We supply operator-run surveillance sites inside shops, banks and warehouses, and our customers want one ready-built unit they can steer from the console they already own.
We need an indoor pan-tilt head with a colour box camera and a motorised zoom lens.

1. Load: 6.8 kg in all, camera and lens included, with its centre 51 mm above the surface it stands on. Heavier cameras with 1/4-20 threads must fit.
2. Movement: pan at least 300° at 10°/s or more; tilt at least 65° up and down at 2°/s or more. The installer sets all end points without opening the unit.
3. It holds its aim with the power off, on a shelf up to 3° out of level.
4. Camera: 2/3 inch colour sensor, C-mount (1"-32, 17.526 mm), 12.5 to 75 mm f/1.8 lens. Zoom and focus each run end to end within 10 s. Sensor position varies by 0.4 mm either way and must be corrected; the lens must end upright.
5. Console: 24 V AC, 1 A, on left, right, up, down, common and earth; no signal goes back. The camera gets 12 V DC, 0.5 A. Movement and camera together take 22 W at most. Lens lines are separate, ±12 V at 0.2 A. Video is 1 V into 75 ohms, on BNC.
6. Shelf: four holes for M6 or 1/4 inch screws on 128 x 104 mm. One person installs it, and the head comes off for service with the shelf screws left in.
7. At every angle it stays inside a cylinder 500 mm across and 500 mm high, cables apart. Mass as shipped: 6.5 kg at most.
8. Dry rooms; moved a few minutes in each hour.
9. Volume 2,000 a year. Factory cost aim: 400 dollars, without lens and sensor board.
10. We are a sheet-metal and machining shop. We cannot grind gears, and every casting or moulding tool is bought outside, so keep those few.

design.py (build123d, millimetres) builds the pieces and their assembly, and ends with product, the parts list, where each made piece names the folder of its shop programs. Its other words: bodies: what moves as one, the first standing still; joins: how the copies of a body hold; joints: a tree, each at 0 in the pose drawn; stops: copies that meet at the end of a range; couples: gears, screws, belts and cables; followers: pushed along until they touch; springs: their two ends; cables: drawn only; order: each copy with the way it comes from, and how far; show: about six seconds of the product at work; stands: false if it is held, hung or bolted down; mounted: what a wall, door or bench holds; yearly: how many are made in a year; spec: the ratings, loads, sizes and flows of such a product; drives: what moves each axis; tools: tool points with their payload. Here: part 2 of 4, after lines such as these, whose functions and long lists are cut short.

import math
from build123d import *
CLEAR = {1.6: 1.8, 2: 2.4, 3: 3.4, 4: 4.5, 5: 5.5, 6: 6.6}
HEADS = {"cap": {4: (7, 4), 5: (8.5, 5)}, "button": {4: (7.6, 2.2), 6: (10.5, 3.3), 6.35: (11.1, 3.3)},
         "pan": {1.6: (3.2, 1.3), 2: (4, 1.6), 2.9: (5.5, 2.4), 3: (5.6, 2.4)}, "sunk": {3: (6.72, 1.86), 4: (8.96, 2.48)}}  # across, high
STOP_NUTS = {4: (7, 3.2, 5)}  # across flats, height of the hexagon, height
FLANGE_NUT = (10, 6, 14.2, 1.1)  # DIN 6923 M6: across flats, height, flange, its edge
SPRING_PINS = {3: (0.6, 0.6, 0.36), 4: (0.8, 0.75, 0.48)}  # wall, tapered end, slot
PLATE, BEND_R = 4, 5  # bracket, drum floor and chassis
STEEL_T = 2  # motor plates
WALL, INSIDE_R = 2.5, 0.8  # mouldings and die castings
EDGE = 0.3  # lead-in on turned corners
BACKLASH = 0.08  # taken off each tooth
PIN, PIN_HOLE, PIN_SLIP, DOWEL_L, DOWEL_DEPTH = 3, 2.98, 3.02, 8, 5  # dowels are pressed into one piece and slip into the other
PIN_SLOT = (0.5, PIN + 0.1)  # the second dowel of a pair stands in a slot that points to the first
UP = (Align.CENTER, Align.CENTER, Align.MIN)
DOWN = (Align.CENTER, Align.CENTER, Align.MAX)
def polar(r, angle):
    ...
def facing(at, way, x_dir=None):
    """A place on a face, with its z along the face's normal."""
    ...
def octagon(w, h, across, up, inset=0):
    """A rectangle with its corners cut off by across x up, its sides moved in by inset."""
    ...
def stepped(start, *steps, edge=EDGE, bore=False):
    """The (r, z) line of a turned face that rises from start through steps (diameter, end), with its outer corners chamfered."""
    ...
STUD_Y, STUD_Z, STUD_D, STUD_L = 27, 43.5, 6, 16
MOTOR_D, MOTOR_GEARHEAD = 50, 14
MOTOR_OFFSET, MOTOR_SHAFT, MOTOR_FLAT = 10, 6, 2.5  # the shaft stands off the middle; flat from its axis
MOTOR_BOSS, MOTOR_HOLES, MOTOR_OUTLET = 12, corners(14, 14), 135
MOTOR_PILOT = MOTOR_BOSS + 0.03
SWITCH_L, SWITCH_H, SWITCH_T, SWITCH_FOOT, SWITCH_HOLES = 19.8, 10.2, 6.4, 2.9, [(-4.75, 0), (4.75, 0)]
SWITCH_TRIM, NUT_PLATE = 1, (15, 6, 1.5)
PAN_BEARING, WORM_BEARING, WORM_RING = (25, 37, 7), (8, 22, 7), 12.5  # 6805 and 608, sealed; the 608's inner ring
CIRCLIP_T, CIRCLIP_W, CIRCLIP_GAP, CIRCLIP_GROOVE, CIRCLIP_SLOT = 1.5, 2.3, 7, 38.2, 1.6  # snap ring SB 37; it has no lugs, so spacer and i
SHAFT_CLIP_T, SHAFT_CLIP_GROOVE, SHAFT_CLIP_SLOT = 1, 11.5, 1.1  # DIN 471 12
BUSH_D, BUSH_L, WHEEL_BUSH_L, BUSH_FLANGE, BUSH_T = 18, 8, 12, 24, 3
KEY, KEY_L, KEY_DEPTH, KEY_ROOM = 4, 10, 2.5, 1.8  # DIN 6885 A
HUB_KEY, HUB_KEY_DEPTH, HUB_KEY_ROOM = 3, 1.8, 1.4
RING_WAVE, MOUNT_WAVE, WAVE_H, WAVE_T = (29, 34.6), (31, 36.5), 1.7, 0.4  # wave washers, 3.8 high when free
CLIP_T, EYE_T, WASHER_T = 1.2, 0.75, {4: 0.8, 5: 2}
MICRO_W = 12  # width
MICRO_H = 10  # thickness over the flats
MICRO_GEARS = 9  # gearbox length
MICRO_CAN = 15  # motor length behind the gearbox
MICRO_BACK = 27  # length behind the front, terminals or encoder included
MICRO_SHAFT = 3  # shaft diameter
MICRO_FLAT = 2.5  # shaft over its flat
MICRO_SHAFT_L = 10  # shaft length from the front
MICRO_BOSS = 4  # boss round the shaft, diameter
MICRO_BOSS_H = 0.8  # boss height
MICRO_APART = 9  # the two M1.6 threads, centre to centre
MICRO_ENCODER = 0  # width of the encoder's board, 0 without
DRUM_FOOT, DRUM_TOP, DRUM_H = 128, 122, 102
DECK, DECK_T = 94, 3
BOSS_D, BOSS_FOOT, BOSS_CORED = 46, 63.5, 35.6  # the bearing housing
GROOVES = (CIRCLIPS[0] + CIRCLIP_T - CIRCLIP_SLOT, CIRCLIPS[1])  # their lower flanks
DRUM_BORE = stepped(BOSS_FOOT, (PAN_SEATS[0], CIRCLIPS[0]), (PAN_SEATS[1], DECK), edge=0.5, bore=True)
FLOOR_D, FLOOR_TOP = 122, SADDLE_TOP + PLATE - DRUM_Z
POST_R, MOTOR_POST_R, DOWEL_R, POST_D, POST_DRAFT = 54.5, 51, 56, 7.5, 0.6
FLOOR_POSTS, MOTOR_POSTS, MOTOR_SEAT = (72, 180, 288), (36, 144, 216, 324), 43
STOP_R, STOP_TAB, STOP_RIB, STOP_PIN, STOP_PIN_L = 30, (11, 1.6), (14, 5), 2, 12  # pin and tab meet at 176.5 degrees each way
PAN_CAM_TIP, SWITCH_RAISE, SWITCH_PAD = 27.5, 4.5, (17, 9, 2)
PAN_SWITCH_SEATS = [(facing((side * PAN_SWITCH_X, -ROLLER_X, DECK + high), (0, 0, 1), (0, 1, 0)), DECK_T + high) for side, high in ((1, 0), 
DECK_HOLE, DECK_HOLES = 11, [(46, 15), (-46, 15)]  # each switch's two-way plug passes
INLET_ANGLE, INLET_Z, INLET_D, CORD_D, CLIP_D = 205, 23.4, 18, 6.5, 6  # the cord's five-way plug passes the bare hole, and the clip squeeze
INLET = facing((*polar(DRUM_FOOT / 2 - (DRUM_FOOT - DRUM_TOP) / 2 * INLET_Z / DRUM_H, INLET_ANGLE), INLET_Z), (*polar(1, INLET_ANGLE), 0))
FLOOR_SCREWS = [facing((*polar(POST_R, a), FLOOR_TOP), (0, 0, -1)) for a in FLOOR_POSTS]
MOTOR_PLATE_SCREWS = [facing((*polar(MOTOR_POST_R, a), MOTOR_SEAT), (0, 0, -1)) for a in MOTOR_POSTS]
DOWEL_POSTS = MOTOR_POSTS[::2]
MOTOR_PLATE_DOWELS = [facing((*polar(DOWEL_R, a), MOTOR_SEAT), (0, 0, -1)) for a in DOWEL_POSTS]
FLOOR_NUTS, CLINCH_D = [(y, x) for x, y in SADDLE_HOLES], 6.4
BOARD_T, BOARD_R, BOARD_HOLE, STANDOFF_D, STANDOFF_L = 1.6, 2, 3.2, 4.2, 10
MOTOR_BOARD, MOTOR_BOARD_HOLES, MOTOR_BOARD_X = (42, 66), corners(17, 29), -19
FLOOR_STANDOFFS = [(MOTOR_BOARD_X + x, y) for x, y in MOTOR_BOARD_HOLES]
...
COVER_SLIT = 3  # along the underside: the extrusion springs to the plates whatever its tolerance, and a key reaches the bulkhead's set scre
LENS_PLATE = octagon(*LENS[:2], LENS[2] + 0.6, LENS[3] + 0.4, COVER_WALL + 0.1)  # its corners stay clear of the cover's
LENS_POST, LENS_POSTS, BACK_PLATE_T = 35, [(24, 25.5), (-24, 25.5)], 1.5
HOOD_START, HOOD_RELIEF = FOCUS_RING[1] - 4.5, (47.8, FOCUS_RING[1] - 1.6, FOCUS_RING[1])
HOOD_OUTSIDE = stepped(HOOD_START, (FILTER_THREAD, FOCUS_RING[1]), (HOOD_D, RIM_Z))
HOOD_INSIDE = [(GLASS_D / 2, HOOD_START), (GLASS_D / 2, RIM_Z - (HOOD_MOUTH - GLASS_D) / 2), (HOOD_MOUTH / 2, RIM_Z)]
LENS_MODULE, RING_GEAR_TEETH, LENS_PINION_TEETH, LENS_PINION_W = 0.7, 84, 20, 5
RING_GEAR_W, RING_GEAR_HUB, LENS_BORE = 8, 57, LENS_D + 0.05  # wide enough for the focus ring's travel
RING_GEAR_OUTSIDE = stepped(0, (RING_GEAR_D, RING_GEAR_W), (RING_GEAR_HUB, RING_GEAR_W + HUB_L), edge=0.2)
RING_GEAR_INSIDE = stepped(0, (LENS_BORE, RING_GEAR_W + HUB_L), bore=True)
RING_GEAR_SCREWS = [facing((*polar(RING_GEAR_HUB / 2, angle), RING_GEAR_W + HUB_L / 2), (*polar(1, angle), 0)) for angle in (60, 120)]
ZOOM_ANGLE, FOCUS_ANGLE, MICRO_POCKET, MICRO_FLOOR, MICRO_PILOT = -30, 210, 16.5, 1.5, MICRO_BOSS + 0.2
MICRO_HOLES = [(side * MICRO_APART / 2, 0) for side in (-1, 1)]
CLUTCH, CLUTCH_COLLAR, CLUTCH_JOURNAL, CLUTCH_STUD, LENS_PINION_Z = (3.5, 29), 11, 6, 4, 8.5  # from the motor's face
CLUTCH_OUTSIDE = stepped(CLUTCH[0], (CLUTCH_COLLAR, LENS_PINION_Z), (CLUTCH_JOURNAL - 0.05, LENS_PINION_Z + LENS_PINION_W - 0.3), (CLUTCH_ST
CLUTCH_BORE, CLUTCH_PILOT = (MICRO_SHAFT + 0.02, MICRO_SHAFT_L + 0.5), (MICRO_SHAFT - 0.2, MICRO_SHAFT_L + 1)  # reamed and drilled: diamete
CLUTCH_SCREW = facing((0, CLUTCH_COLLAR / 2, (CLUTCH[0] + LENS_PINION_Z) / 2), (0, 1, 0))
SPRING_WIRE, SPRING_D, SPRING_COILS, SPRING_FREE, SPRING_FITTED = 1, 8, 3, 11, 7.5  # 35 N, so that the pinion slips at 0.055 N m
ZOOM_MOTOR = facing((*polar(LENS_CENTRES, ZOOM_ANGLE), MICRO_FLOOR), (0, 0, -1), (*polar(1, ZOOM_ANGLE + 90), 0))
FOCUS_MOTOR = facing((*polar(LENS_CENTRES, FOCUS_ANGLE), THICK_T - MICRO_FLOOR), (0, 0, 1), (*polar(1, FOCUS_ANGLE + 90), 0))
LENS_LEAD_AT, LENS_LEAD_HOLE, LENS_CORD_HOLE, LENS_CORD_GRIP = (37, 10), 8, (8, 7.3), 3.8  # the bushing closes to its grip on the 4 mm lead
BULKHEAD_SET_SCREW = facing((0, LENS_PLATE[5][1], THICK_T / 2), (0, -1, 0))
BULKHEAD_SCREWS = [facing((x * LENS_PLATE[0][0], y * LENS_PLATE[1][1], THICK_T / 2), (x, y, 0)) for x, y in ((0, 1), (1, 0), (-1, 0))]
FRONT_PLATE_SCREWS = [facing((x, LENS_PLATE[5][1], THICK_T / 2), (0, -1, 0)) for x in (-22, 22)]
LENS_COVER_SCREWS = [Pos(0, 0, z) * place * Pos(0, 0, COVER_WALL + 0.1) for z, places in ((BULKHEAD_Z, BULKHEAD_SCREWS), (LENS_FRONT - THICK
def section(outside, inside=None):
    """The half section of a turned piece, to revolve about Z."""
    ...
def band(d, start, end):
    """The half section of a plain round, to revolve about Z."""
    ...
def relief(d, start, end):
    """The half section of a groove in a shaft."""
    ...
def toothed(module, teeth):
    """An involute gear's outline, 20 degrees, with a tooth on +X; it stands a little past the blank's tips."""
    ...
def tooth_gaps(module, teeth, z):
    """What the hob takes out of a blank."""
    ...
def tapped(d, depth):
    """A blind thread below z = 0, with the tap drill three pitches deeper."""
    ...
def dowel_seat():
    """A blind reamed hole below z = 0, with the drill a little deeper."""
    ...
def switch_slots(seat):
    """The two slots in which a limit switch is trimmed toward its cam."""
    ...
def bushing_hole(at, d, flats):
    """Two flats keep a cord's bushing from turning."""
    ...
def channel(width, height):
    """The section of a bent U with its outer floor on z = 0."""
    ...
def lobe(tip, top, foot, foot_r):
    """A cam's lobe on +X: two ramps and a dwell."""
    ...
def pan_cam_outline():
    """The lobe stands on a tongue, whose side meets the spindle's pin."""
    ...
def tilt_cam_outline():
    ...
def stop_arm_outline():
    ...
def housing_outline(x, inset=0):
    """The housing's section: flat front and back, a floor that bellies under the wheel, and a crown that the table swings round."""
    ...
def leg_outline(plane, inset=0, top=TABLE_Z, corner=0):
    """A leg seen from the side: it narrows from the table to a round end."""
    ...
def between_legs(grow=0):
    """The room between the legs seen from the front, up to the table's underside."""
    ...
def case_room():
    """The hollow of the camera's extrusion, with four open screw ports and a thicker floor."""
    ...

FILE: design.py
# ================================================================ drum and pan drive
def drum_casting():
    """The drum as it leaves the die: skirt, sunk deck, bearing housing, posts and ribs."""
    outer = lambda z: DRUM_FOOT / 2 - (DRUM_FOOT - DRUM_TOP) / 2 * z / DRUM_H
    under, cored = DECK - DECK_T, BOSS_CORED / 2
    with BuildPart() as drum:
        with BuildSketch(Plane.XZ) as half:
            Polygon((outer(0) - WALL, 0), (outer(0), 0), (outer(DRUM_H), DRUM_H), (outer(DRUM_H) - WALL + 0.3, DRUM_H), (outer(DRUM_H) - WALL - 0.2, DECK), (cored - 0.7, DECK), (cored, BOSS_FOOT),
                    (BOSS_D / 2 - 0.7, BOSS_FOOT), (BOSS_D / 2, under), (outer(under) - WALL, under), align=None)
            fillet([v for v in half.vertices() if v.Y in (under, DRUM_H) or v.Y == DECK and v.X > BOSS_D], 1)
        revolve(axis=Axis.Z)
        for angles, r, foot in ((FLOOR_POSTS, POST_R, FLOOR_TOP), (MOTOR_POSTS, MOTOR_POST_R, MOTOR_SEAT)):
            with BuildSketch(Plane.XY.offset(foot)):
                for angle in angles:
                    with Locations(Location(polar(r, angle), angle)):
                        Circle(POST_D / 2)
                        Rectangle(outer(foot) - r, POST_D, align=(Align.MIN, Align.CENTER))  # runs into the skirt
            extrude(amount=under + 1 - foot, taper=-POST_DRAFT)
        with BuildSketch(Plane.XY.offset(under - RIB_H)):
            with Locations(*[Location(polar(BOSS_D / 2 - 2, angle), angle) for angle in MOTOR_POSTS]):
                Rectangle(MOTOR_POST_R - BOSS_D / 2 + 2, WALL - 0.5, align=(Align.MIN, Align.CENTER))
        extrude(amount=RIB_H + 1, taper=-2)
        with BuildSketch(Plane.XY.offset(BOSS_FOOT - 1)):  # the fixed pan stop: a short tab under a stout rib
            with Locations((STOP_R, 0)):
                Rectangle(*STOP_TAB)
        extrude(amount=4, taper=-1)
        with BuildSketch(Plane.XY.offset(BOSS_FOOT + 2)):
            with Locations((STOP_R - 1, 0)):
                Rectangle(*STOP_RIB)
        extrude(amount=under - BOSS_FOOT - 1, taper=-1)
        with BuildSketch(PAN_SWITCH_SEATS[1][0]):
            RectangleRounded(*SWITCH_PAD)
        extrude(amount=-SWITCH_RAISE, taper=-3)
        for seat, wall in PAN_SWITCH_SEATS:  # the die's halves meet in the slots at the deck
            extrude(switch_slots(seat * Pos(0, 0, DECK_T - wall)), amount=wall, both=True, taper=-2, mode=Mode.SUBTRACT)
        with Locations(*[(x, y, DECK) for x, y in DECK_HOLES]):
            Cone(DECK_HOLE / 2 + 0.2, DECK_HOLE / 2, DECK_T, align=DOWN, mode=Mode.SUBTRACT)
        Cone(outer(0), outer(DRUM_H), DRUM_H, align=UP, mode=Mode.INTERSECT)
        upright = drum.edges().filter_by(lambda e: e.bounding_box().size.Z > DRUM_H / 3 and abs(e.center().Y) > 1)
        fillet(upright.filter_by(lambda e: math.hypot(e.center().X, e.center().Y) > POST_R + 2), INSIDE_R)  # where the posts meet the skirt
    return drum.part


def make_drum():
    with BuildPart() as drum:
        add(drum_casting())
        revolve(section(DRUM_BORE), axis=Axis.Z, mode=Mode.SUBTRACT)  # both bearing seats in one bore
        for z in GROOVES:
            revolve(band(CIRCLIP_GROOVE, z, z + CIRCLIP_SLOT), axis=Axis.Z, mode=Mode.SUBTRACT)
        with Locations(*FLOOR_SCREWS):
            add(tapped(4, 10), mode=Mode.SUBTRACT)
        with Locations(*MOTOR_PLATE_SCREWS):
            add(tapped(3, 7), mode=Mode.SUBTRACT)
        with Locations(*MOTOR_PLATE_DOWELS):
            add(dowel_seat(), mode=Mode.SUBTRACT)
        with Locations(INLET):
            Cylinder(INLET_D / 2, 4 * WALL, mode=Mode.SUBTRACT)
    return drum.part


def make_drum_floor():
    with BuildPart() as floor:
        Cylinder(FLOOR_D / 2, PLATE, align=UP)
        with Locations(*[facing((*polar(POST_R, a), 0), (0, 0, -1)) for a in FLOOR_POSTS]):
            CounterSinkHole(CLEAR[4] / 2, 4.5, counter_sink_angle=90)
        with Locations(*FLOOR_NUTS):
            Hole(CLINCH_D / 2)
        with Locations(*FLOOR_STANDOFFS, EARTH_STUD):
            Hole(STANDOFF_D / 2)
        with Locations(CLIP_POST):
            Hole(CLIP_POST_D / 2)
    return floor.part


def make_pan_motor_plate():
    start, end, half = PAN_PLATE
    with BuildPart() as plate:
        with BuildSketch():
            with Locations((start, 0)):
                Rectangle(end - start, 2 * half, align=(Align.MIN, Align.CENTER))
            Circle(PAN_PLATE_R, mode=Mode.INTERSECT)
        extrude(amount=STEEL_T)
        Hole(PAN_PLATE_HOLE / 2)
        with Locations((PAN_CENTRES, 0)):
            Hole(MOTOR_PILOT / 2)
        with Locations(*[(PAN_MOTOR_X + x, y) for x, y in MOTOR_HOLES], *[polar(MOTOR_POST_R, a) for a in MOTOR_POSTS]):
            Hole(CLEAR[3] / 2)
        with Locations(polar(DOWEL_R, DOWEL_POSTS[0])):
            Hole(PIN_SLIP / 2)
        with BuildSketch():  # open to the rim
            SlotCenterPoint(polar(PAN_PLATE_R, DOWEL_POSTS[1]), polar(DOWEL_R - PIN_SLOT[0] / 2, DOWEL_POSTS[1]), PIN_SLOT[1])
        extrude(amount=STEEL_T, mode=Mode.SUBTRACT)
    return plate.part


def make_spindle():
    with BuildPart() as spindle:
        revolve(section(SPINDLE_OUTSIDE, SPINDLE_INSIDE), axis=Axis.Z)
        revolve(relief(*SPINDLE_RELIEF), axis=Axis.Z, mode=Mode.SUBTRACT)
        for groove in BARB_GROOVES:
            revolve(band(*groove), axis=Axis.Z, mode=Mode.SUBTRACT)
        with BuildSketch(Plane.YZ.offset(PAN_BEARING[0] / 2 - KEY_DEPTH)):
            with Locations((0, KEY_Z)):
                SlotOverall(KEY_L, KEY, rotation=90)
        extrude(amount=KEY, mode=Mode.SUBTRACT)
        with Locations(*[(x, y, FLANGE_TOP) for x, y in FLANGE_HOLES]):
            Cylinder(2, FLANGE_TOP - FLANGE_FOOT, align=DOWN, mode=Mode.SUBTRACT)
        with Locations(SWEEP_PIN):
            Cylinder(PIN_HOLE / 2, FLANGE_TOP - FLANGE_FOOT, align=DOWN, mode=Mode.SUBTRACT)
    return spindle.part


def make_bearing_spacer():
    with BuildPart() as spacer:
        revolve(section(SPACER_OUTSIDE, SPACER_INSIDE), axis=Axis.Z)
    return spacer.part


def make_bearing_collar():
    """Its land bears on the inner ring only; the cam rests on its rim."""
    with BuildPart() as collar:
        revolve(section(COLLAR_OUTSIDE, COLLAR_INSIDE), axis=Axis.Z)
    return collar.part


def make_nut_plate():
    with BuildPart() as plate:
        with BuildSketch():
            RectangleRounded(*NUT_PLATE)
        extrude(amount=STEEL_T)
        with Locations(*SWITCH_HOLES):
            Hole(1)
    return plate.part


def make_pan_gear():
    with BuildPart() as gear:
        revolve(section(GEAR_OUTSIDE, GEAR_INSIDE), axis=Axis.Z)
        extrude(tooth_gaps(MODULE, PAN_TEETH, 0), amount=GEAR_W, mode=Mode.SUBTRACT)
        Box(PAN_BEARING[0] / 2 + KEY_ROOM, KEY, 4 * GEAR_W, align=(Align.MIN, Align.CENTER, Align.CENTER), mode=Mode.SUBTRACT)
        with Locations(STOP_PIN_SEAT):
            Hole(STOP_PIN / 2 - 0.01)
    return gear.part


def make_pan_pinion():
    with BuildPart() as pinion:
        revolve(section(PINION_OUTSIDE, PINION_INSIDE), axis=Axis.Z)
        extrude(tooth_gaps(MODULE, PINION_TEETH, 0), amount=PINION_W, mode=Mode.SUBTRACT)
        with Locations(PINION_SCREW):
            Cylinder(1.5, HUB_D / 2, align=DOWN, mode=Mode.SUBTRACT)
    return pinion.part


def make_pan_cam():
    with BuildPart() as cam:
        extrude(pan_cam_outline(), amount=PAN_CAM_T, dir=(0, 0, 1))
        Cylinder(PAN_CAM_HUB, PAN_CAM_H, align=UP)
        revolve(section(stepped(0, (PAN_CAM_BORE, PAN_CAM_H), bore=True)), axis=Axis.Z, mode=Mode.SUBTRACT)
        with Locations(PAN_CAM_SCREW):
            Cylinder(1.5, PAN_CAM_HUB / 2, align=DOWN, mode=Mode.SUBTRACT)
    return cam.part


def make_limit_ring():
    """A thumb turns it by its teeth; the lug below trips the right limit switch."""
    hub_foot, rim = CAM_Z + PAN_CAM_H - RING_Z, RING_D / 2 - RING_TOOTH
    step = 360 / RING_TEETH
    with BuildPart() as ring:
        with BuildSketch():
            with BuildLine():
                teeth = [polar(r, step * (k + part)) for k in range(RING_PLAIN, RING_TEETH - RING_PLAIN) for r, part in ((RING_D / 2, 0.2), (rim, 0.36), (rim, 0.64), (RING_D / 2, 0.8))]
                Polyline(*teeth)
                ThreePointArc(teeth[-1], (RING_D / 2, 0), teeth[0])
            make_face()
        extrude(amount=RING_H, taper=1)
        Cone(rim - WALL + 0.3, rim - WALL, RING_H - WALL, align=UP, mode=Mode.SUBTRACT)
        with Locations((0, 0, hub_foot)):
            Cone(RING_HUB / 2 - 0.1, RING_HUB / 2, RING_H - hub_foot - 1, align=UP)
        with BuildSketch(Plane.XY.offset(RING_H)):
            with Locations((FEELER_WINDOW_X, 0)):
                RectangleRounded(*FEELER_WINDOW)
        extrude(amount=-WALL - 1, taper=-1, mode=Mode.SUBTRACT)
        cam = lobe(PAN_CAM_TIP, *PAN_LOBE)
        with BuildSketch(Plane.XY.offset(-LUG_DROP)):
            add(cam)
            Rectangle(2 * (PAN_CAM_TIP - LUG_T), RING_D, mode=Mode.SUBTRACT)
        extrude(amount=LUG_DROP + RING_H, taper=-0.5)
        fillet(ring.edges().filter_by_position(Axis.Z, RING_H - WALL - 0.1, RING_H - WALL + 0.1).filter_by(GeomType.CIRCLE).filter_by(lambda e: e.is_closed), INSIDE_R)
        with Locations((RING_D / 2 - 0.1 - RING_TAB[0] / 2, 0, 0)):
            Box(*RING_TAB, align=DOWN)
        with Locations((0, 0, hub_foot)):
            Cone(NECK_D / 2 + 0.16, NECK_D / 2 + 0.1, RING_H - hub_foot, align=UP, mode=Mode.SUBTRACT)
        with BuildSketch(Plane.XY.offset(RING_H)):  # the spindle's pin runs here
            with BuildLine(mode=Mode.PRIVATE):
                track = CenterArc((0, 0), SWEEP_R, SWEEP_ANGLE - RING_TURN, RING_SWING)
            SlotArc(track, SWEEP_SLOT)
        extrude(amount=-WALL - 1, taper=-1, mode=Mode.SUBTRACT)
    return ring.part


def board(size, holes):
    with BuildPart() as plate:
        with BuildSketch():
            RectangleRounded(*size, BOARD_R)
            with Locations(*holes):
                Circle(BOARD_HOLE / 2, mode=Mode.SUBTRACT)
        extrude(amount=BOARD_T)
    return plate.part


def make_motor_board():
    return board(MOTOR_BOARD, MOTOR_BOARD_HOLES)


# ================================================================ upper housing and tilt drive
def make_chassis():
    with BuildPart() as chassis:
        extrude(channel(2 * CHASSIS_X, CHASSIS_TOP - CHASSIS_FOOT).moved(Pos(0, 0, CHASSIS_FOOT)), amount=CHASSIS_Y, both=True)
        chamfer(chassis.edges().filter_by(Axis.X).group_by(Axis.Z)[-1], CHASSIS_CORNER)
        with BuildSketch(Plane.XY.offset(CHASSIS_FOOT)):
            Circle(SPIGOT_D / 2)
            with Locations(*FLANGE_HOLES):
                Circle(CLEAR[4] / 2)
            with Locations(*TILT_STANDOFFS):
                Circle(STANDOFF_D / 2)
            with Locations((WHEEL_X, 0)):
                RectangleRounded(*WINDOW, 2)
                with Locations(*BRACKET_HOLES):
                    Circle(CLEAR[4] / 2)
                with Locations(BRACKET_PIVOT):
                    Circle(PIN_SLIP / 2)
        extrude(amount=PLATE, mode=Mode.SUBTRACT)
        with BuildSketch(Plane.YZ):
            with Locations((0, CHASSIS_TOP)):
                SlotCenterToCenter(*SHAFT_SLOT, rotation=90)
        extrude(amount=CHASSIS_X, both=True, mode=Mode.SUBTRACT)
        for side, d in zip(SIDES, (HUB_ROOM, BUSH_D)):
            with Locations(side * facing((CHASSIS_X, 0, 0), (1, 0, 0))):
                Cylinder(d / 2, PLATE, align=DOWN, mode=Mode.SUBTRACT)
        with Locations(*HOUSING_SCREWS):
            Cylinder(1.5, PLATE, align=DOWN, mode=Mode.SUBTRACT)
        for side in SIDES:
            extrude(switch_slots(side * TILT_SWITCH), amount=-PLATE, mode=Mode.SUBTRACT)
    return chassis.part


def make_tilt_board():
    return board(TILT_BOARD, TILT_BOARD_HOLES)


def hub_keyway():
    with BuildSketch(Plane.YZ.offset(HUB_KEY_CROWN - HUB_KEY_DEPTH)) as keyway:
        with Locations((0, HUB_KEY_X)):
            SlotOverall(KEY_L, HUB_KEY, rotation=90)
    return keyway.sketch


def make_tilt_shaft():
    with BuildPart() as shaft:
        revolve(section(SHAFT_OUTSIDE), axis=Axis.Z)
        revolve(relief(*SHAFT_GROOVE), axis=Axis.Z, mode=Mode.SUBTRACT)
        extrude(hub_keyway(), amount=HUB_KEY, mode=Mode.SUBTRACT)
        with Locations((0, 0, SHAFT_END)):
            add(tapped(5, SHAFT_THREAD), mode=Mode.SUBTRACT)
        with Locations(facing((0, 0, -SHAFT_END), (0, 0, -1))):
            CounterSinkHole(STUB_D / 2, STUB_D / 2 + EDGE, STUB_BORE_L, 90)
            Cylinder(STUB_D / 2 - 0.1, STUB_BORE_L + 1, align=DOWN, mode=Mode.SUBTRACT)
        with Locations(*[(0, 0, z) for z in SHAFT_PINS]):
            Cylinder(WHEEL_PIN / 2, SHAFT_D, rotation=(0, 90, 0), mode=Mode.SUBTRACT)
    return shaft.part


def make_stop_arm():
    with BuildPart() as arm:
        extrude(stop_arm_outline(), amount=STOP_ARM_T, dir=(0, 0, 1))
        with Locations((0, 0, STOP_ARM_T)):
            CounterSinkHole(SHAFT_D / 2, SHAFT_D / 2 + 0.5, counter_sink_angle=90)
        with Locations((0, 0, STOP_ARM_T / 2)):
            Cylinder(WHEEL_PIN / 2, 2 * WHEEL_HUB, rotation=(0, 90, 0), mode=Mode.SUBTRACT)
    return arm.part


def make_worm_shaft():
    with BuildPart() as shaft:
        revolve(section(WORM_SHAFT_OUTSIDE), axis=Axis.Z)
        with Locations((0, WORM_FLAT, WORM_END)):
            Box(WORM_HUB, WORM_HUB, WORM_FLAT_L, align=(Align.CENTER, Align.MIN, Align.MAX), mode=Mode.SUBTRACT)
        with Locations((0, 0, WORM_PIN_AT)):
            Cylinder(WORM_PIN / 2, WORM_HUB, rotation=(90, 0, 0), mode=Mode.SUBTRACT)
    return shaft.part


def bracket_pocket():
    """The room for wheel and worm, seen along the tilt axis; it runs out at the top and the foot."""
    with BuildSketch(Plane.YZ.offset(BRACKET_FLOOR)) as pocket:
        with Locations((0, -WORM_Z)):
            Circle(WHEEL_ROOM / 2)
            Rectangle(2 * EAR_GAP, WORM_Z + 2 * BRACKET_TOP, align=(Align.CENTER, Align.MIN))
    return pocket.sketch

def make_worm_bracket():
    pocket = extrude(bracket_pocket(), amount=-2 * BRACKET_X)
    with BuildPart() as bracket:
        with Locations((-BRACKET_HALF, EAR_FRONT, BRACKET_FOOT)):
            Box(BRACKET_X + BRACKET_HALF, 2 * CHEEK_Y, BRACKET_TOP - BRACKET_FOOT, align=Align.MIN)
        with Locations((0, EAR_REAR, CHEEK_TOP)):  # the motor plate's seat
            Box(2 * BRACKET_X, CHEEK_Y, 2 * WORM_Z, align=(Align.CENTER, Align.MIN, Align.MIN), mode=Mode.SUBTRACT)
        add(pocket.fillet(BRACKET_FILLET, pocket.faces().sort_by(Axis.X)[-1].edges()), mode=Mode.SUBTRACT)
        with Locations(facing((BRACKET_FLOOR, 0, -WORM_Z), (-1, 0, 0))):
            CounterSinkHole(BUSH_D / 2, BUSH_D / 2 + 0.5, counter_sink_angle=90)
        with Locations(facing((0, EAR_FRONT, 0), (0, -1, 0))):
            Cylinder(BRACKET_LIP / 2, EAR_REAR - EAR_FRONT, align=DOWN, mode=Mode.SUBTRACT)
            Cylinder(WORM_BEARING[1] / 2, BEARING_END - EAR_FRONT, align=DOWN, mode=Mode.SUBTRACT)  # both seats in one bore
            Cylinder(NUT_THREAD / 2, -EAR_FRONT - BEARING_END - 0.5, align=DOWN, mode=Mode.SUBTRACT)
        with Locations(GREASE_HOLE):
            Cylinder(GREASE_HOLE_D / 2, -EAR_FRONT - EAR_GAP + BRACKET_FILLET, align=DOWN, mode=Mode.SUBTRACT)
        with Locations(NUT_LOCK):
            Cylinder(1.5, BRACKET_X, align=DOWN, mode=Mode.SUBTRACT)
        with Locations(*[facing((x, y, BRACKET_FOOT), (0, 0, -1)) for x, y in BRACKET_HOLES]):
            add(tapped(4, BRACKET_THREAD), mode=Mode.SUBTRACT)
        with Locations(*[facing((x, EAR_REAR, z), (0, 1, 0)) for x, z in BRACKET_PLATE_HOLES]):
            Cylinder(1.5, EAR_REAR - EAR_GAP, align=DOWN, mode=Mode.SUBTRACT)
        with Locations(facing((*BRACKET_PIVOT, BRACKET_FOOT), (0, 0, -1)), *[facing((x, EAR_REAR, z), (0, 1, 0)) for x, z in BRACKET_DOWELS]):
            add(dowel_seat(), mode=Mode.SUBTRACT)
    return bracket.part


def make_end_play_nut():
    with BuildPart() as nut:
        revolve(section(NUT_OUTSIDE, NUT_INSIDE), axis=Axis.Z)
        revolve(relief(*NUT_RELIEF), axis=Axis.Z, mode=Mode.SUBTRACT)
    return nut.part


def make_tilt_motor_plate():
    with BuildPart() as plate:
        with BuildSketch() as outline:
            Polygon(*TILT_PLATE, align=None)
            fillet(outline.vertices(), 3)
            (x1, y1), (x2, y2) = BRACKET_DOWELS
            with Locations((x2, y2)):
                SlotCenterToCenter(*PIN_SLOT, rotation=math.degrees(math.atan2(y1 - y2, x1 - x2)), mode=Mode.SUBTRACT)
        extrude(amount=STEEL_T)
        Hole(WORM_BEARING[0] / 2 + 1)
        with Locations(TILT_SHAFT_AT):
            Hole(MOTOR_PILOT / 2)
        with Locations(BRACKET_DOWELS[0]):
            Hole(PIN_SLIP / 2)
        with Locations(*TILT_MOTOR_HOLES, *BRACKET_PLATE_HOLES):
            Hole(CLEAR[3] / 2)
    return plate.part


def hubbed_gear(teeth):
    with BuildPart() as gear:
        revolve(section(TRANSFER_OUTSIDE[teeth], TRANSFER_INSIDE[teeth]), axis=Axis.Z)
        extrude(tooth_gaps(MODULE, teeth, 0), amount=TRANSFER_W, mode=Mode.SUBTRACT)
        with Locations(TRANSFER_SCREW):
            Cylinder(2, TRANSFER_HUB / 2, align=DOWN, mode=Mode.SUBTRACT)
    return gear.part


def make_transfer_gear():
    return hubbed_gear(TRANSFER_TEETH)


def make_tilt_pinion():
    return hubbed_gear(TILT_PINION_TEETH)


def make_tilt_cam():
    with BuildPart() as cam:
        extrude(tilt_cam_outline(), amount=CAM_T, dir=(0, 0, 1))
        with Locations((0, 0, CAM_T)):
            CounterSinkHole(SHAFT_D / 2, SHAFT_D / 2 + 0.5, counter_sink_angle=90)
        with Locations(TILT_CAM_SCREW):
            Cylinder(1.5, TILT_CAM_HUB, align=DOWN, mode=Mode.SUBTRACT)
    return cam.part


def housing_skin():
    """One half's outer body, with the two screw cups sunk into it."""
    with BuildPart() as skin:
        extrude(housing_outline(SEAM / 2), amount=HOUSING_X - SEAM / 2, taper=HOUSING_DRAFT)
        fillet(skin.faces().sort_by(Axis.X)[-1].edges(), WALL)
        with Locations(*[facing((CHASSIS_X + WALL, y, z), (1, 0, 0)) for y, z in HOUSING_HOLES]):
            Cone(HOUSING_CUP / 2, HOUSING_CUP / 2 + 0.2, 2 * WALL, align=UP, mode=Mode.SUBTRACT)
    return skin.part


def housing_moulding():
    """Both halves are alike: a lip on the front of the rim laps into a rebate on the other's back."""
    with BuildPart() as half:
        add(housing_skin())
        room = extrude(housing_outline(SEAM / 2, WALL), amount=HOUSING_X - WALL - SEAM / 2, taper=HOUSING_DRAFT, mode=Mode.PRIVATE)
        with Locations(*[facing((CHASSIS_X, y, z), (1, 0, 0)) for y, z in HOUSING_HOLES]):
            cups = Cone(HOUSING_CUP / 2 + 2, HOUSING_CUP / 2 + 2.2, 2 * WALL, align=UP, mode=Mode.PRIVATE)
        room -= cups
        add(room.fillet(INSIDE_R, room.faces().sort_by(Axis.X)[-1].edges()), mode=Mode.SUBTRACT)
        front = Box(4 * LIP, HOUSING_R, 4 * HOUSING_R, align=(Align.CENTER, Align.MAX, Align.CENTER), mode=Mode.PRIVATE)
        lip = extrude(housing_outline(SEAM / 2, WALL / 2 + 0.1) - housing_outline(SEAM / 2, WALL), amount=LIP, dir=(-1, 0, 0), mode=Mode.PRIVATE)
        add(lip & front.moved(Pos(0, -0.3, 0)))
        rebate = extrude(housing_outline(SEAM / 2, WALL / 2 - 0.1), amount=LIP - 0.2, dir=(1, 0, 0), mode=Mode.PRIVATE)
        add(rebate - front, mode=Mode.SUBTRACT)
        with Locations((0, 0, HOUSING_KEEL - 1)):
            Cylinder(FLANGE_D / 2 + 1, 3 * WALL, align=UP, mode=Mode.SUBTRACT)
        with Locations(facing((HOUSING_X, 0, 0), (1, 0, 0))):
            Cylinder(HOUSING_BORE / 2, WALL, align=DOWN, mode=Mode.SUBTRACT)
        with Locations(*[facing((CHASSIS_X, y, z), (1, 0, 0)) for y, z in HOUSING_HOLES]):
            Cylinder(CLEAR[3] / 2 + 0.2, WALL, align=UP, mode=Mode.SUBTRACT)
    return half.part


def make_housing_half():
    with BuildPart() as half:
        add(housing_moulding())
        with Locations(KEY_PORT, GREASE_PORT):
            Cylinder(PORT_HOLE / 2, 3 * WALL, mode=Mode.SUBTRACT)
    return half.part


# ================================================================ yoke
def leg_pocket():
    """The hollow of the right leg as its slide forms it, less bosses and ribs, with the window."""
    side = Plane.YZ.offset(LEG_OUT)
    deep = LEG_OUT - LEG_IN
    with BuildPart() as pocket:
        extrude(leg_outline(side, TABLE_T, corner=3), amount=deep, dir=(-1, 0, 0), taper=2)
        with BuildSketch(Plane.XZ):
            Polygon(*between_legs(TABLE_T), align=None)
        extrude(amount=TABLE_Y, both=True, mode=Mode.SUBTRACT)
        with BuildSketch(Plane.YZ.offset(LEG_BOSS_X)):
            Circle(LEG_BOSS / 2)
        extrude(amount=-deep, taper=-2, mode=Mode.SUBTRACT)
        for angle in LEG_RIBS:
            with BuildSketch(Plane.YZ.offset(LEG_BOSS_X - 0.5)):
                with Locations(Location(polar(LEG_BOSS / 2 - 2, angle), angle)):
                    Rectangle(TABLE_Z, WALL - 0.5, align=(Align.MIN, Align.CENTER))
            extrude(amount=-deep / 2, taper=-3, mode=Mode.SUBTRACT)
        with BuildSketch(side):
            with Locations(*COVER_LOW_HOLES, *COVER_TOP_HOLES):
                Circle(LEG_POST / 2)
        extrude(amount=-deep, taper=-2, mode=Mode.SUBTRACT)
        fillet(pocket.faces().filter_by_position(Axis.X, LEG_IN, LEG_IN + 2 * TABLE_T).filter_by(lambda f: f.normal_at().X < -0.99).edges(), INSIDE_R)
        with BuildSketch(side):
            with Locations((0, LEG_WINDOW[2])):
                RectangleRounded(*LEG_WINDOW[:2], 5)
        extrude(amount=-deep, taper=2)
        with Locations(facing((LEG_BOSS_X, 0, 0), (1, 0, 0))):
            Cone(HUB_SLEEVE / 2 - 0.8, HUB_SLEEVE / 2 - 0.4, LEG_BOSS_X - LEG_IN, align=DOWN)
        with Locations(*HUB_SCREWS[:len(HUB_HOLES)]):
            Cone(1.25, 1.6, LEG_BOSS_X - LEG_IN, align=DOWN)  # cored for the tap drill
    return pocket.part


def yoke_room():
    """All that lies between the legs and under the table."""
    under = TABLE_Z - TABLE_T
    with BuildPart() as room:
        with BuildSketch(Plane.XZ) as arch:
            Polygon(*between_legs(), align=None)
            Polygon((0, SKIRT_MIDDLE), (2 * LEG_IN, 2 * SKIRT_END - SKIRT_MIDDLE), (0, 2 * TABLE_Z), (-2 * LEG_IN, 2 * SKIRT_END - SKIRT_MIDDLE), align=None, mode=Mode.SUBTRACT)
            fillet(arch.vertices().filter_by_position(Axis.Y, 0, SKIRT_MIDDLE - 1), 5)
        extrude(amount=TABLE_Y + 1, both=True)
        with BuildSketch(Plane.XY.offset(under)):
            RectangleRounded(2 * LEG_IN - 0.6, 2 * SKIRT_IN, 2)
        extrude(amount=SKIRT_END - 8 - under, taper=-1)
        for y in TABLE_RIBS:
            with BuildSketch(Plane.XY.offset(under - RIB_H)):
                with Locations((0, y)):
                    Rectangle(2 * LEG_OUT, WALL - 0.5)
                with Locations(*[at for at in TABLE_HOLES if at[1] == y]):
                    Circle(LEG_POST / 2)
            extrude(amount=RIB_H + 1, taper=-3, mode=Mode.SUBTRACT)
        fillet(room.faces().filter_by(Plane.XY).group_by(Axis.Z)[-1].edges(), INSIDE_R)
    return room.part


def yoke_body():
    """Table and legs, before the legs are hollowed."""
    with BuildPart() as body:
        extrude(leg_outline(Plane.YZ), amount=LEG_OUT, both=True)
        add(yoke_room(), mode=Mode.SUBTRACT)
        with BuildSketch(Plane.XY.offset(TABLE_Z)):
            SlotOverall(SLOT_L, SLOT_W, rotation=90)
            with Locations(*CAMERA_SCREWS):
                Circle(SLOT_EYE / 2 - 0.25)
        extrude(amount=-TABLE_T, taper=-3, mode=Mode.SUBTRACT)
    return body.part


def make_yoke():
    with BuildPart() as yoke:
        add(yoke_body())
        pocket = leg_pocket()
        with Locations(*SIDES):
            add(pocket, mode=Mode.SUBTRACT)
        Cylinder(HUB_SLEEVE / 2, 2 * LEG_BOSS_X, rotation=(0, 90, 0), mode=Mode.SUBTRACT)  # reamed in line
        with Locations(*HUB_SCREWS):
            Cylinder(2, LEG_BOSS_X - LEG_IN, align=DOWN, mode=Mode.SUBTRACT)
        with Locations(*COVER_SCREWS, *COVER_TOP_SCREWS):
            add(tapped(3, 6.5), mode=Mode.SUBTRACT)
        with Locations(*[(x, y, TABLE_Z) for x, y in TABLE_HOLES]):
            Cylinder(2, TABLE_T + RIB_H, align=DOWN, mode=Mode.SUBTRACT)
    return yoke.part


def make_yoke_hub():
    """On the right; it carries all of the tilt torque."""
    with BuildPart() as hub:
        revolve(section(HUB_OUTSIDE, HUB_INSIDE), axis=Axis.Z)
        Box(HUB_KEY_CROWN + HUB_KEY_ROOM, HUB_KEY, 3 * HUB_LEN, align=(Align.MIN, Align.CENTER, Align.CENTER), mode=Mode.SUBTRACT)
        with Locations(*HUB_HOLES):
            Cylinder(CLEAR[4] / 2, HUB_T, align=UP, mode=Mode.SUBTRACT)
    return hub.part


def make_idler_hub():
    with BuildPart() as hub:
        revolve(section(IDLER_OUTSIDE), axis=Axis.Z)
        with Locations(*HUB_HOLES):
            Cylinder(CLEAR[4] / 2, HUB_T, align=UP, mode=Mode.SUBTRACT)
    return hub.part


def scallops(z, grow=0):
    """The two notches in the cover's rim that take its screws."""
    with BuildSketch(Plane.XY.offset(z)) as notches:
        for x, y in COVER_LOW_HOLES:
            with Locations((x + math.copysign(SCALLOP, x), y)):
                SlotCenterToCenter(2 * SCALLOP, SCALLOP + 2 * grow)
    return notches.sketch


def cover_skin():
    with BuildPart() as skin:
        extrude(leg_outline(Plane.XY, top=COVER_TOP, corner=COVER_CORNER), amount=COVER_H, dir=(0, 0, 1), taper=COVER_DRAFT)
        fillet(skin.faces().sort_by(Axis.Z)[-1].edges(), WALL)
        extrude(leg_outline(Plane.XY), amount=WALL, dir=(0, 0, 1), taper=COVER_DRAFT)
        extrude(scallops(WALL), amount=COVER_H, taper=-COVER_DRAFT, mode=Mode.SUBTRACT)
        with Locations(*[(x, y, WALL) for x, y in COVER_TOP_HOLES]):
            CounterSinkHole(CLEAR[3] / 2, 3.4, counter_sink_angle=90)
    return skin.part


def make_side_cover():
    with BuildPart() as cover:
        add(cover_skin())
        room = extrude(leg_outline(Plane.XY, WALL, COVER_TOP, COVER_CORNER - WALL), amount=COVER_H - WALL, dir=(0, 0, 1), taper=COVER_DRAFT, mode=Mode.PRIVATE)
        room -= extrude(scallops(0, WALL - 0.2), amount=COVER_H, taper=-COVER_DRAFT, mode=Mode.PRIVATE)
        add(room.fillet(INSIDE_R, room.faces().sort_by(Axis.Z)[-1].edges()), mode=Mode.SUBTRACT)
        with Locations((0, 0, COVER_H)):
            Hole(PLUG_HOLE / 2)
        with Locations(*COVER_LOW_HOLES):
            Cylinder(CLEAR[3] / 2 + 0.2, WALL, align=UP, mode=Mode.SUBTRACT)
    return cover.part


def make_table_pad():
    with BuildPart() as pad:
        with BuildSketch():
            RectangleRounded(*PAD)
            SlotOverall(SLOT_L, SLOT_EYE, rotation=90, mode=Mode.SUBTRACT)
            with Locations(*TABLE_HOLES):
                Circle(CLEAR[5] / 2, mode=Mode.SUBTRACT)
        extrude(amount=PAD_T)
    return pad.part


# ================================================================ camera
def make_camera_plate():
    with BuildPart() as plate:
        with BuildSketch():
            RectangleRounded(*CAMERA_PLATE)
        extrude(amount=CAMERA_PLATE_T)
        with Locations(*CAMERA_SCREWS):
            Hole(SLOT_W / 2)
        with Locations(*TABLE_HOLES):
            Hole(CLEAR[4] / 2)
    return plate.part


def make_camera_foot():
    with BuildPart() as foot:
        Box(FOOT_W, FOOT_L, FOOT_H, align=UP)
        with Locations(*CAMERA_SCREWS):
            Hole(6.35 / 2)  # 1/4-20 UNC
        with Locations(*[facing((x, y, 0), (0, 0, -1)) for x, y in FOOT_SCREWS]):
            CounterSinkHole(CLEAR[4] / 2, 4.5, counter_sink_angle=90)
    return foot.part


def make_camera_case():
    room = case_room()
    with BuildPart() as case:
        with BuildSketch(Plane.XY.offset(-THICK_T)):
            Polygon(*octagon(*CAMERA), align=None)
            add(room, mode=Mode.SUBTRACT)
        extrude(amount=-CASE_L)
        with Locations(*CASE_SCREWS):
            Cylinder(2, CASE_FLOOR, align=DOWN, mode=Mode.SUBTRACT)
        with Locations(POWER_INLET):
            Cylinder(POWER_HOLE / 2, CASE_WALL, align=DOWN, mode=Mode.SUBTRACT)
    return case.part


def make_camera_front():
    with BuildPart() as front:
        with BuildSketch():
            Polygon(*octagon(*CAMERA), align=None)
        extrude(amount=THICK_T)
        with Locations(facing((0, 0, 0), (0, 0, -1))):
            CounterSinkHole(MOUNT_RING_D / 2, MOUNT_RING_D / 2 + 0.2, counter_sink_angle=90)
        for place, wall in MOUNT_RING_SCREWS:
            with Locations(place):
                Cylinder(1.5, wall + 1, align=DOWN, mode=Mode.SUBTRACT)
        with Locations(*PORTS):
            Hole(CLEAR[3] / 2)
        with Locations(*CAMERA_BOARD_HOLES):
            Hole(1.5)
    return front.part


def make_mount_ring():
    with BuildPart() as ring:
        revolve(section(MOUNT_RING_OUTSIDE, stepped(MOUNT_RING_END, *MOUNT_RING_BORES, edge=0.2, bore=True)), axis=Axis.Z)
        revolve(relief(*MOUNT_RELIEF), axis=Axis.Z, mode=Mode.SUBTRACT)
    return ring.part


def make_back_focus_wheel():
    with BuildPart() as wheel:
        revolve(section(THUMB_WHEEL_OUTSIDE, THUMB_WHEEL_INSIDE), axis=Axis.Z)
    return wheel.part


def make_camera_back():
    with BuildPart() as back:
        with BuildSketch():
            Polygon(*octagon(*CAMERA), align=None)
        extrude(amount=THIN_T)
        with Locations(*PORTS):
            Hole(CLEAR[3] / 2)
        for at, d in ((BNC_AT, BNC_D), (LENS_SOCKET_AT, LENS_SOCKET_D)):
            with Locations(at):
                Hole(d / 2 + 0.1)
        extrude(bushing_hole(CORD_AT, *CORD_HOLE), amount=THIN_T, mode=Mode.SUBTRACT)
    return back.part


def make_video_board():
    return board(CAMERA_BOARD, CAMERA_BOARD_HOLES)


make_power_board = make_video_board


# ================================================================ lens
def make_lens_back_plate():
    with BuildPart() as plate:
        with BuildSketch():
            Polygon(*LENS_PLATE, align=None)
        extrude(amount=BACK_PLATE_T)
        Hole(LENS_NECK / 2 + 0.15)
        with Locations(*LENS_POSTS):
            Hole(CLEAR[3] / 2)
        extrude(bushing_hole(LENS_LEAD_AT, *LENS_CORD_HOLE), amount=BACK_PLATE_T, mode=Mode.SUBTRACT)
    return plate.part


def make_ring_gear():
    """One is clamped on the zoom ring, and one on the focus ring."""
    with BuildPart() as gear:
        revolve(section(RING_GEAR_OUTSIDE, RING_GEAR_INSIDE), axis=Axis.Z)
        extrude(tooth_gaps(LENS_MODULE, RING_GEAR_TEETH, 0), amount=RING_GEAR_W, mode=Mode.SUBTRACT)
        with Locations(*RING_GEAR_SCREWS):
            Cylinder(1.5, RING_GEAR_HUB / 4, align=DOWN, mode=Mode.SUBTRACT)
    return gear.part


def make_hood():
    with BuildPart() as hood:
        revolve(section(HOOD_OUTSIDE, HOOD_INSIDE), axis=Axis.Z)
        revolve(relief(*HOOD_RELIEF), axis=Axis.Z, mode=Mode.SUBTRACT)
    return hood.part


def make_lens_bulkhead():
    with BuildPart() as bulkhead:
        with BuildSketch():
            Polygon(*LENS_PLATE, align=None)
        extrude(amount=THICK_T)
        revolve(section(stepped(0, (LENS_BORE, THICK_T), bore=True)), axis=Axis.Z, mode=Mode.SUBTRACT)
        with Locations(LENS_LEAD_AT):
            Hole(LENS_LEAD_HOLE / 2)
        with Locations(*LENS_POSTS):
            Hole(1.5)
        with Locations(ZOOM_MOTOR, FOCUS_MOTOR):
            Cylinder(MICRO_POCKET / 2, THICK_T, align=DOWN, mode=Mode.SUBTRACT)
            Hole(MICRO_PILOT / 2)
            with Locations(*MICRO_HOLES):
                Hole(CLEAR[1.6] / 2)
        with Locations(*BULKHEAD_SCREWS):
            add(tapped(2, 5), mode=Mode.SUBTRACT)
        with Locations(BULKHEAD_SET_SCREW):
            Cylinder(1.5, LENS[1] / 4, align=DOWN, mode=Mode.SUBTRACT)
    return bulkhead.part


def make_clutch_hub():
    with BuildPart() as hub:
        revolve(section(CLUTCH_OUTSIDE), axis=Axis.Z)
        for d, end in (CLUTCH_BORE, CLUTCH_PILOT):
            Cylinder(d / 2, end, align=UP, mode=Mode.SUBTRACT)
        with Locations(CLUTCH_SCREW):
            Cylinder(1.5, CLUTCH_COLLAR / 2, align=DOWN, mode=Mode.SUBTRACT)
    return hub.part


def make_lens_pinion():
    """It runs loose on the clutch hub, whose spring presses it to the collar."""
    with BuildPart() as pinion:
        extrude(toothed(LENS_MODULE, LENS_PINION_TEETH), amount=LENS_PINION_W)
        Hole(CLUTCH_JOURNAL / 2 + 0.075)
    return pinion.part


def make_clutch_spring():
    with BuildPart() as spring:
        Cylinder(SPRING_D / 2, SPRING_FITTED, align=UP)
        Hole(SPRING_D / 2 - SPRING_WIRE)
    return spring.part


def make_lens_cover():
    with BuildPart() as cover:
        with BuildSketch(Plane.XY.offset(LENS_BACK)):
            Polygon(*octagon(*LENS), align=None)
            Polygon(*octagon(*LENS, COVER_WALL), align=None, mode=Mode.SUBTRACT)
            Rectangle(COVER_SLIT, LENS[1], align=(Align.CENTER, Align.MAX), mode=Mode.SUBTRACT)
        extrude(amount=LENS_FRONT - LENS_BACK)
        with Locations(*LENS_COVER_SCREWS):
            Cylinder(CLEAR[2] / 2, COVER_WALL, align=DOWN, mode=Mode.SUBTRACT)
    return cover.part


def make_lens_front_plate():
    with BuildPart() as plate:
        with BuildSketch():
            Polygon(*LENS_PLATE, align=None)
        extrude(amount=THICK_T)
        Hole(OPENING / 2)
        with Locations(*FRONT_PLATE_SCREWS):
            add(tapped(2, 5), mode=Mode.SUBTRACT)
    return plate.part


# ================================================================ bought parts
def make_screw(head, d, length):
    wide, high = HEADS[head][d]
    top = 0 if head == "sunk" else high
    with BuildPart() as screw:
        Cylinder(d / 2, length, align=DOWN)
        chamfer(screw.edges().sort_by(Axis.Z)[0], 0.12 * d)
        if head == "sunk":
            Cone(d / 2, wide / 2, high, align=DOWN)
        else:
            Cylinder(wide / 2, high, align=UP)
            fillet(screw.edges().sort_by(Axis.Z)[-1], high * {"cap": 0.1, "pan": 0.55, "button": 0.85}[head])
        with BuildSketch(Plane.XY.offset(top)):
            if head == "pan":
                for turn in (0, 90):
                    Rectangle(0.9 * d, 0.2 * d, rotation=turn)
            else:
                RegularPolygon(0.4 * d if head == "cap" else 0.32 * d, 6, major_radius=False)
        extrude(amount=-0.55 * high, mode=Mode.SUBTRACT)
    return screw.part


def make_set_screw(length, d=3):
    with BuildPart() as screw:
        Cylinder(d / 2, length, align=DOWN)
        chamfer(screw.edges().sort_by(Axis.Z)[0], 0.12 * d)
        with BuildSketch():
            RegularPolygon(d / 4, 6, major_radius=False)
        extrude(amount=-d / 2, mode=Mode.SUBTRACT)
    return screw.part


def make_ring(bore, outside, high):
    """A washer, a bearing's ring or a plain standoff."""
    with BuildPart() as ring:
        Cylinder(outside / 2, high, align=UP)
        Hole(bore / 2)
    return ring.part


def make_dowel(length, d=PIN):
    with BuildPart() as pin:
        Cylinder(d / 2, length, align=UP)
        chamfer(pin.edges().filter_by(GeomType.CIRCLE), 0.1 * d)
    return pin.part


def make_stud():
    with BuildPart() as stud:
        Cylinder(STUD_D / 2, STUD_L, align=UP)
        chamfer(stud.edges().sort_by(Axis.Z)[-1], 0.6)
    return stud.part


def make_stop_nut(d):
    flats, body, high = STOP_NUTS[d]
    with BuildPart() as nut:
        with BuildSketch():
            RegularPolygon(flats / 2, 6, major_radius=False)
        extrude(amount=body)
        Cylinder(0.47 * flats, high, align=UP)
        Hole(d / 2)
    return nut.part


def make_flange_nut():
    flats, high, flange, edge = FLANGE_NUT
    with BuildPart() as nut:
        with BuildSketch():
            RegularPolygon(flats / 2, 6, major_radius=False)
        extrude(amount=high)
        revolve(section([(flange / 2, 0), (flange / 2, edge), (flats / 2 - 0.2, edge + 1)]), axis=Axis.Z)
        Hole(STUD_D / 2)
    return nut.part


def make_clinch_nut():
    with BuildPart() as nut:
        Cylinder(4.35, 2, align=UP)
        Cylinder(CLINCH_D / 2, 0.9, align=DOWN)
        Hole(2.5)
    return nut.part


def make_slotted_nut(bore, outside, high, slots, slot):
    with BuildPart() as nut:
        with BuildSketch():
            Circle(outside / 2)
            Circle(bore / 2, mode=Mode.SUBTRACT)
            with PolarLocations(outside / 2, slots):
                Rectangle(*slot, mode=Mode.SUBTRACT)
        extrude(amount=high)
    return nut.part


def make_board_post(length):
    with BuildPart() as post:
        with BuildSketch():
            RegularPolygon(POST_FLATS / 2, 6, major_radius=False, rotation=30)
        extrude(amount=length)
        Cylinder(1.5, 6, align=DOWN)
        with Locations((0, 0, length)):
            Cylinder(1.5, 6, align=DOWN, mode=Mode.SUBTRACT)
    return post.part


def make_circlip():
    outer = CIRCLIP_GROOVE / 2
    with BuildPart() as ring:
        with BuildSketch():
            Circle(outer)
            Circle(outer - CIRCLIP_W, mode=Mode.SUBTRACT)
            Rectangle(CIRCLIP_GAP, 2 * outer, align=(Align.CENTER, Align.MAX), mode=Mode.SUBTRACT)
        extrude(amount=CIRCLIP_T)
    return ring.part


def make_shaft_circlip():
    inner = SHAFT_CLIP_GROOVE / 2
    with BuildPart() as ring:
        with BuildSketch():
            with Locations((0, 0.35)):
                Circle(inner + 1.45)
            with Locations((-3.3, -6.6), (3.3, -6.6)):  # lugs for the pliers
                Circle(1.6)
                Circle(0.85, mode=Mode.SUBTRACT)
            Circle(inner, mode=Mode.SUBTRACT)
            Rectangle(3.3, 4 * inner, align=(Align.CENTER, Align.MAX), mode=Mode.SUBTRACT)
        extrude(amount=SHAFT_CLIP_T)
    return ring.part


def make_wave_washer(bore, outside):
    wave = (WAVE_H - WAVE_T) / 2
    rim = lambda r: Edge.make_spline([(*polar(r, a), wave + wave * math.cos(math.radians(3 * a))) for a in range(0, 360, 10)], periodic=True)
    with BuildPart() as washer:
        extrude(Face.make_surface_from_curves(rim(bore / 2), rim(outside / 2)), amount=WAVE_T, dir=(0, 0, 1))
    return washer.part


def make_bush(length):
    with BuildPart() as bush:
        revolve(section(stepped(BUSH_T - length, (BUSH_D, 0), (BUSH_FLANGE, BUSH_T)), stepped(BUSH_T - length, (SHAFT_D, BUSH_T), bore=True)), axis=Axis.Z)
    return bush.part


def make_key(wide):
    with BuildPart() as key:
        with BuildSketch():
            SlotOverall(KEY_L, wide)
        extrude(amount=wide)
    return key.part

def make_spring_pin(d, length):
    wall, taper, slot = SPRING_PINS[d]
    with BuildPart() as pin:
        with Locations((0, 0, -length / 2)):
            Cylinder(d / 2, length)
            chamfer(pin.edges().filter_by(GeomType.CIRCLE), taper, 0.5 * wall)
            Cylinder(d / 2 - wall, length, mode=Mode.SUBTRACT)
        with Locations((0, -d / 2, -length / 2)):
            Box(slot, d, length, mode=Mode.SUBTRACT)
    return pin.part


def helical(points, lead):
    """One right-handed turn of a groove whose section (r, z) lies on +X."""
    with BuildPart() as groove:
        with BuildLine() as path:
            Helix(lead, lead, points[0][0])
        with BuildSketch(Plane.XZ):
            Polygon(*points, align=None)
        sweep(path=path.line, is_frenet=True)
    return groove.part


def make_worm():
    gap = lambda r: WORM_GAP / 2 + (r - WORM_D / 2) * math.tan(math.radians(20))
    root, over = WORM_D / 2 - 1.25 * WORM_MODULE, WORM_D / 2 + 1.2 * WORM_MODULE
    groove = helical([(root, -gap(root)), (over, -gap(over)), (over, gap(over)), (root, gap(root))], WORM_LEAD)
    with BuildPart() as worm:
        revolve(section(WORM_OUTSIDE, WORM_INSIDE), axis=Axis.Z)
        for turn in range(-3, 3):
            add(groove.moved(Pos(0, 0, turn * WORM_LEAD)), mode=Mode.SUBTRACT)
        with Locations((0, 0, WORM_PIN_AT)):
            Cylinder(WORM_PIN / 2, WORM_HUB, rotation=(0, 90, 0), mode=Mode.SUBTRACT)
    return worm.part


def wheel_gap(z):
    """The gap that a hob of the worm's shape rolls into the wheel, in the plane z."""
    root = WORM_Z - math.sqrt((WORM_D / 2 + 1.25 * WORM_MODULE)**2 - z * z)

    def flank(r, side):
        reached = []
        for x in (root + (r - root) * k / 40 for k in range(40)):
            half = WORM_LEAD / 4 + BACKLASH / 4 - (math.hypot(z, WORM_Z - x) - WORM_D / 2) * math.tan(math.radians(20))
            along = half + side * WORM_LEAD * math.atan2(z, WORM_Z - x) / math.tau
            reached.append(2 * along / WHEEL_D + abs(math.acos(x / r) - 2 * math.sqrt(r * r - x * x) / WHEEL_D))
        return polar(r, side * math.degrees(max(reached)))

    flanks = [[flank(root + (WHEEL_TIP / 2 + 0.3 - root) * share, side) for share in (0.01, 0.15, 0.4, 0.7, 1)] for side in (-1, 1)]
    with BuildSketch(Plane.XY.offset(z)) as gap:
        with BuildLine():
            for points in flanks:
                Spline(*points)
            for end in (0, -1):
                Line(flanks[0][end], flanks[1][end])
        make_face()
    return gap.sketch


def make_worm_wheel():
    """Throated, so that it wraps the worm and meets it along lines."""
    gap = loft([wheel_gap((WHEEL_W / 2 + 0.2) * k / 2) for k in range(-2, 3)])
    with BuildPart() as wheel:
        revolve(section(WHEEL_OUTSIDE, WHEEL_INSIDE), axis=Axis.Z)
        Torus(WORM_Z, WORM_D / 2 - WORM_MODULE, mode=Mode.SUBTRACT)
        with PolarLocations(0, WHEEL_TEETH, 180 / WHEEL_TEETH):
            add(gap, mode=Mode.SUBTRACT)
        with Locations((0, 0, WHEEL_PIN_AT)):
            Cylinder(WHEEL_PIN / 2, WHEEL_HUB, rotation=(0, 90, 0), mode=Mode.SUBTRACT)
    return wheel.part


def make_hole_plug(hole, head, deep, fingers):
    shank = hole / 2 - 0.05
    with BuildPart() as plug:
        revolve(section([(shank - 0.5, -deep), (shank + 0.4, -3.8), (shank, -WALL), (shank, 0), (head / 2, 0), (head / 2, 1.2), (0.3 * head, 1.5)], [(shank - 1.2, -deep), (shank - 1.2, 0), (0, 0), (0, 1.5)]), axis=Axis.Z)
        with Locations((0, 0, -1)):
            with PolarLocations(shank, fingers):  # slots between the fingers
                Box(4, 1.8, deep, align=DOWN, mode=Mode.SUBTRACT)
    return plug.part


def make_grommet(hole, bore, panel, outside, flange):
    with BuildPart() as grommet:
        with Locations((0, 0, flange / 2), (0, 0, -panel - flange / 2)):
            Cylinder(outside / 2, flange)
        fillet(grommet.edges().filter_by(GeomType.CIRCLE), 0.4 * flange)
        Cylinder(hole / 2, panel, align=DOWN)
        Cylinder(bore / 2, 4 * (panel + flange), mode=Mode.SUBTRACT)
    return grommet.part


def make_wire_bush(hole, panel):
    shank, length = hole / 2 - 0.05, panel + BARB_L
    with BuildPart() as bush:
        revolve(section([(shank - 0.3, -length), (shank + 0.45, -panel - 0.1), (shank, -panel - 0.1), (shank, 0), (shank + 1.3, 0), (shank + 1.3, 1)],
                        stepped(-length, (hole - 2, 1), bore=True)), axis=Axis.Z)
        with PolarLocations(shank, 4):  # slots between the fingers
            Box(4, 1, length, align=DOWN, mode=Mode.SUBTRACT)
    return bush.part


def make_cord_bushing(hole, flats, grip, panel, head, deep):
    with BuildPart() as bushing:
        revolve(section([(hole / 2 - 0.9, -deep), (hole / 2 + 0.5, -panel - 0.1), (hole / 2 - 0.1, -panel - 0.1), (hole / 2 - 0.1, 0)]), axis=Axis.Z)
        Box(2 * hole, flats - 0.2, 2 * deep, mode=Mode.INTERSECT)
        with BuildSketch():
            Circle(hole / 2 + 1.5)
            Rectangle(2 * hole, flats + 2.4, mode=Mode.INTERSECT)
        extrude(amount=head)
        fillet(bushing.faces().sort_by(Axis.Z)[-1].edges(), 0.8)
        Hole(grip / 2)
        with Locations((0, 0, -0.5)):  # the split between its halves
            Box(2 * hole, 0.3, deep, align=DOWN, mode=Mode.SUBTRACT)
    return bushing.part


def make_cable_tie():
    """Round a board post, with two wires beside it."""
    with BuildPart() as tie:
        with BuildSketch():
            with Locations((0, TIE_LOOP / 2 - POST_FLATS / math.sqrt(3))):
                RectangleRounded(POST_FLATS + 2 * TIE_T, TIE_LOOP + 2 * TIE_T, 2 + TIE_T)
                RectangleRounded(POST_FLATS, TIE_LOOP, 2, mode=Mode.SUBTRACT)
        extrude(amount=TIE_W / 2, both=True)
        with Locations((-POST_FLATS / 2, 0)):  # its head
            Box(3.6, 5, 4.7, align=(Align.MAX, Align.CENTER, Align.CENTER))
    return tie.part


def make_cord_clip():
    axis = CLIP_D / 2 + CLIP_T
    with BuildPart() as clip:
        with BuildSketch(Plane.XZ):
            with Locations((0, axis)):
                Circle(axis)
            Rectangle(CLIP_REACH + 5, 2 * CLIP_T, align=Align.MIN)
            with Locations((0, axis)):
                Circle(CLIP_D / 2, mode=Mode.SUBTRACT)
        extrude(amount=5, both=True)
        fillet(clip.edges().filter_by(Axis.Z).group_by(Axis.X)[-1], 4)
        with Locations((CLIP_REACH, 0, 2 * CLIP_T)):
            Hole(2.2)
    return clip.part


def make_ring_terminal():
    with BuildPart() as terminal:
        with BuildSketch():
            Circle(2.85)
            Rectangle(6, 2.8, align=(Align.MIN, Align.CENTER))
            Circle(1.6, mode=Mode.SUBTRACT)
        extrude(amount=EYE_T)
        with BuildSketch(Plane.YZ.offset(5)):
            with Locations((0, 1.65)):
                Circle(2.15)
                Circle(0.9, mode=Mode.SUBTRACT)
        extrude(amount=10)
    return terminal.part


def make_gear_motor(length, lead):
    with BuildPart() as motor:
        Cylinder(MOTOR_D / 2 - 0.5, length, align=DOWN)
        fillet(motor.edges().sort_by(Axis.Z)[0], 2)
        Cylinder(MOTOR_D / 2, MOTOR_GEARHEAD, align=DOWN)
        with Locations((MOTOR_OFFSET, 0)):
            Cylinder(MOTOR_BOSS / 2, STEEL_T, align=UP)
            Cylinder(MOTOR_SHAFT / 2 + 0.02, 2 * MOTOR_GEARHEAD - 4, mode=Mode.SUBTRACT)
        with Locations(*MOTOR_HOLES):
            Cylinder(1.5, 6, align=DOWN, mode=Mode.SUBTRACT)
        with Locations(lead):
            Cylinder(3, 3, align=DOWN)
    return motor.part


def make_motor_shaft(length):
    with BuildPart() as shaft:
        with Locations((0, 0, length)):
            Cylinder(MOTOR_SHAFT / 2, length + MOTOR_GEARHEAD - 2, align=DOWN)
            chamfer(shaft.edges().sort_by(Axis.Z)[-1], EDGE)
        with Locations((0, MOTOR_FLAT, STEEL_T + 1)):
            Box(MOTOR_SHAFT, MOTOR_SHAFT, length, align=(Align.CENTER, Align.MIN, Align.MIN), mode=Mode.SUBTRACT)
    return shaft.part


def make_micro_motor():
    end = -MICRO_GEARS - MICRO_CAN
    top = Align.CENTER, Align.CENTER, Align.MAX
    with BuildPart() as motor:
        Box(MICRO_W, MICRO_H, 1.5, align=top)  # front plate
        with Locations((0, 0, -MICRO_GEARS + 1)):
            Box(MICRO_W, MICRO_H, 1, align=top)
        with Locations((MICRO_W / 2 - 1.1, 1.1 - MICRO_H / 2, -0.5), (1.1 - MICRO_W / 2, MICRO_H / 2 - 1.1, -0.5)):
            Cylinder(1, MICRO_GEARS - 1, align=top)  # posts between the plates
        with Locations((-1.8, -1.8, 0.8 - MICRO_GEARS)):
            Cylinder(2.9, 3.2, align=(Align.CENTER, Align.CENTER, Align.MIN))  # a middle gear
        Cylinder(MICRO_BOSS / 2, MICRO_BOSS_H, align=(Align.CENTER, Align.CENTER, Align.MIN))
        Cylinder(MICRO_SHAFT / 2 + 0.03, 4, mode=Mode.SUBTRACT)
        with Locations((-MICRO_APART / 2, 0, 0), (MICRO_APART / 2, 0, 0)):
            Cylinder(0.8, 4, mode=Mode.SUBTRACT)
        with BuildSketch(Plane.XY.offset(-MICRO_GEARS)):
            Circle(MICRO_W / 2)
            Rectangle(MICRO_W + 1, MICRO_H, mode=Mode.INTERSECT)
        extrude(amount=-MICRO_CAN)
        with Locations((0, 0, end)):
            Cylinder(2.5, 1, align=top)  # rear bearing
        with Locations((-4, 0, end), (4, 0, end)):
            Box(0.4, 1.8, 3, align=top)  # terminals
        if MICRO_ENCODER:
            with Locations((0, 0, end - 2)):
                Box(MICRO_ENCODER, MICRO_H, 1, align=top)
                Cylinder(0.5, 4, align=top)
            with Locations((0, 0, -MICRO_BACK)):
                Cylinder(3.8, 3, align=(Align.CENTER, Align.CENTER, Align.MIN))  # magnet on the motor's rear shaft
    return motor.part


def make_micro_shaft():
    with BuildPart() as shaft:
        with Locations((0, 0, -4.5)):
            Cylinder(MICRO_SHAFT / 2, MICRO_SHAFT_L + 4.5, align=(Align.CENTER, Align.CENTER, Align.MIN))
        with Locations((0, MICRO_FLAT - MICRO_SHAFT / 2, MICRO_BOSS_H + 0.2)):
            Box(MICRO_SHAFT, MICRO_SHAFT, MICRO_SHAFT_L, align=(Align.CENTER, Align.MIN, Align.MIN), mode=Mode.SUBTRACT)
        with BuildSketch(Plane.XY.offset(-4.5)):
            Circle(3.3)
            with PolarLocations(3.5, 22):
                Rectangle(0.9, 0.5)  # teeth of the last gear
        extrude(amount=2.8)
    return shaft.part
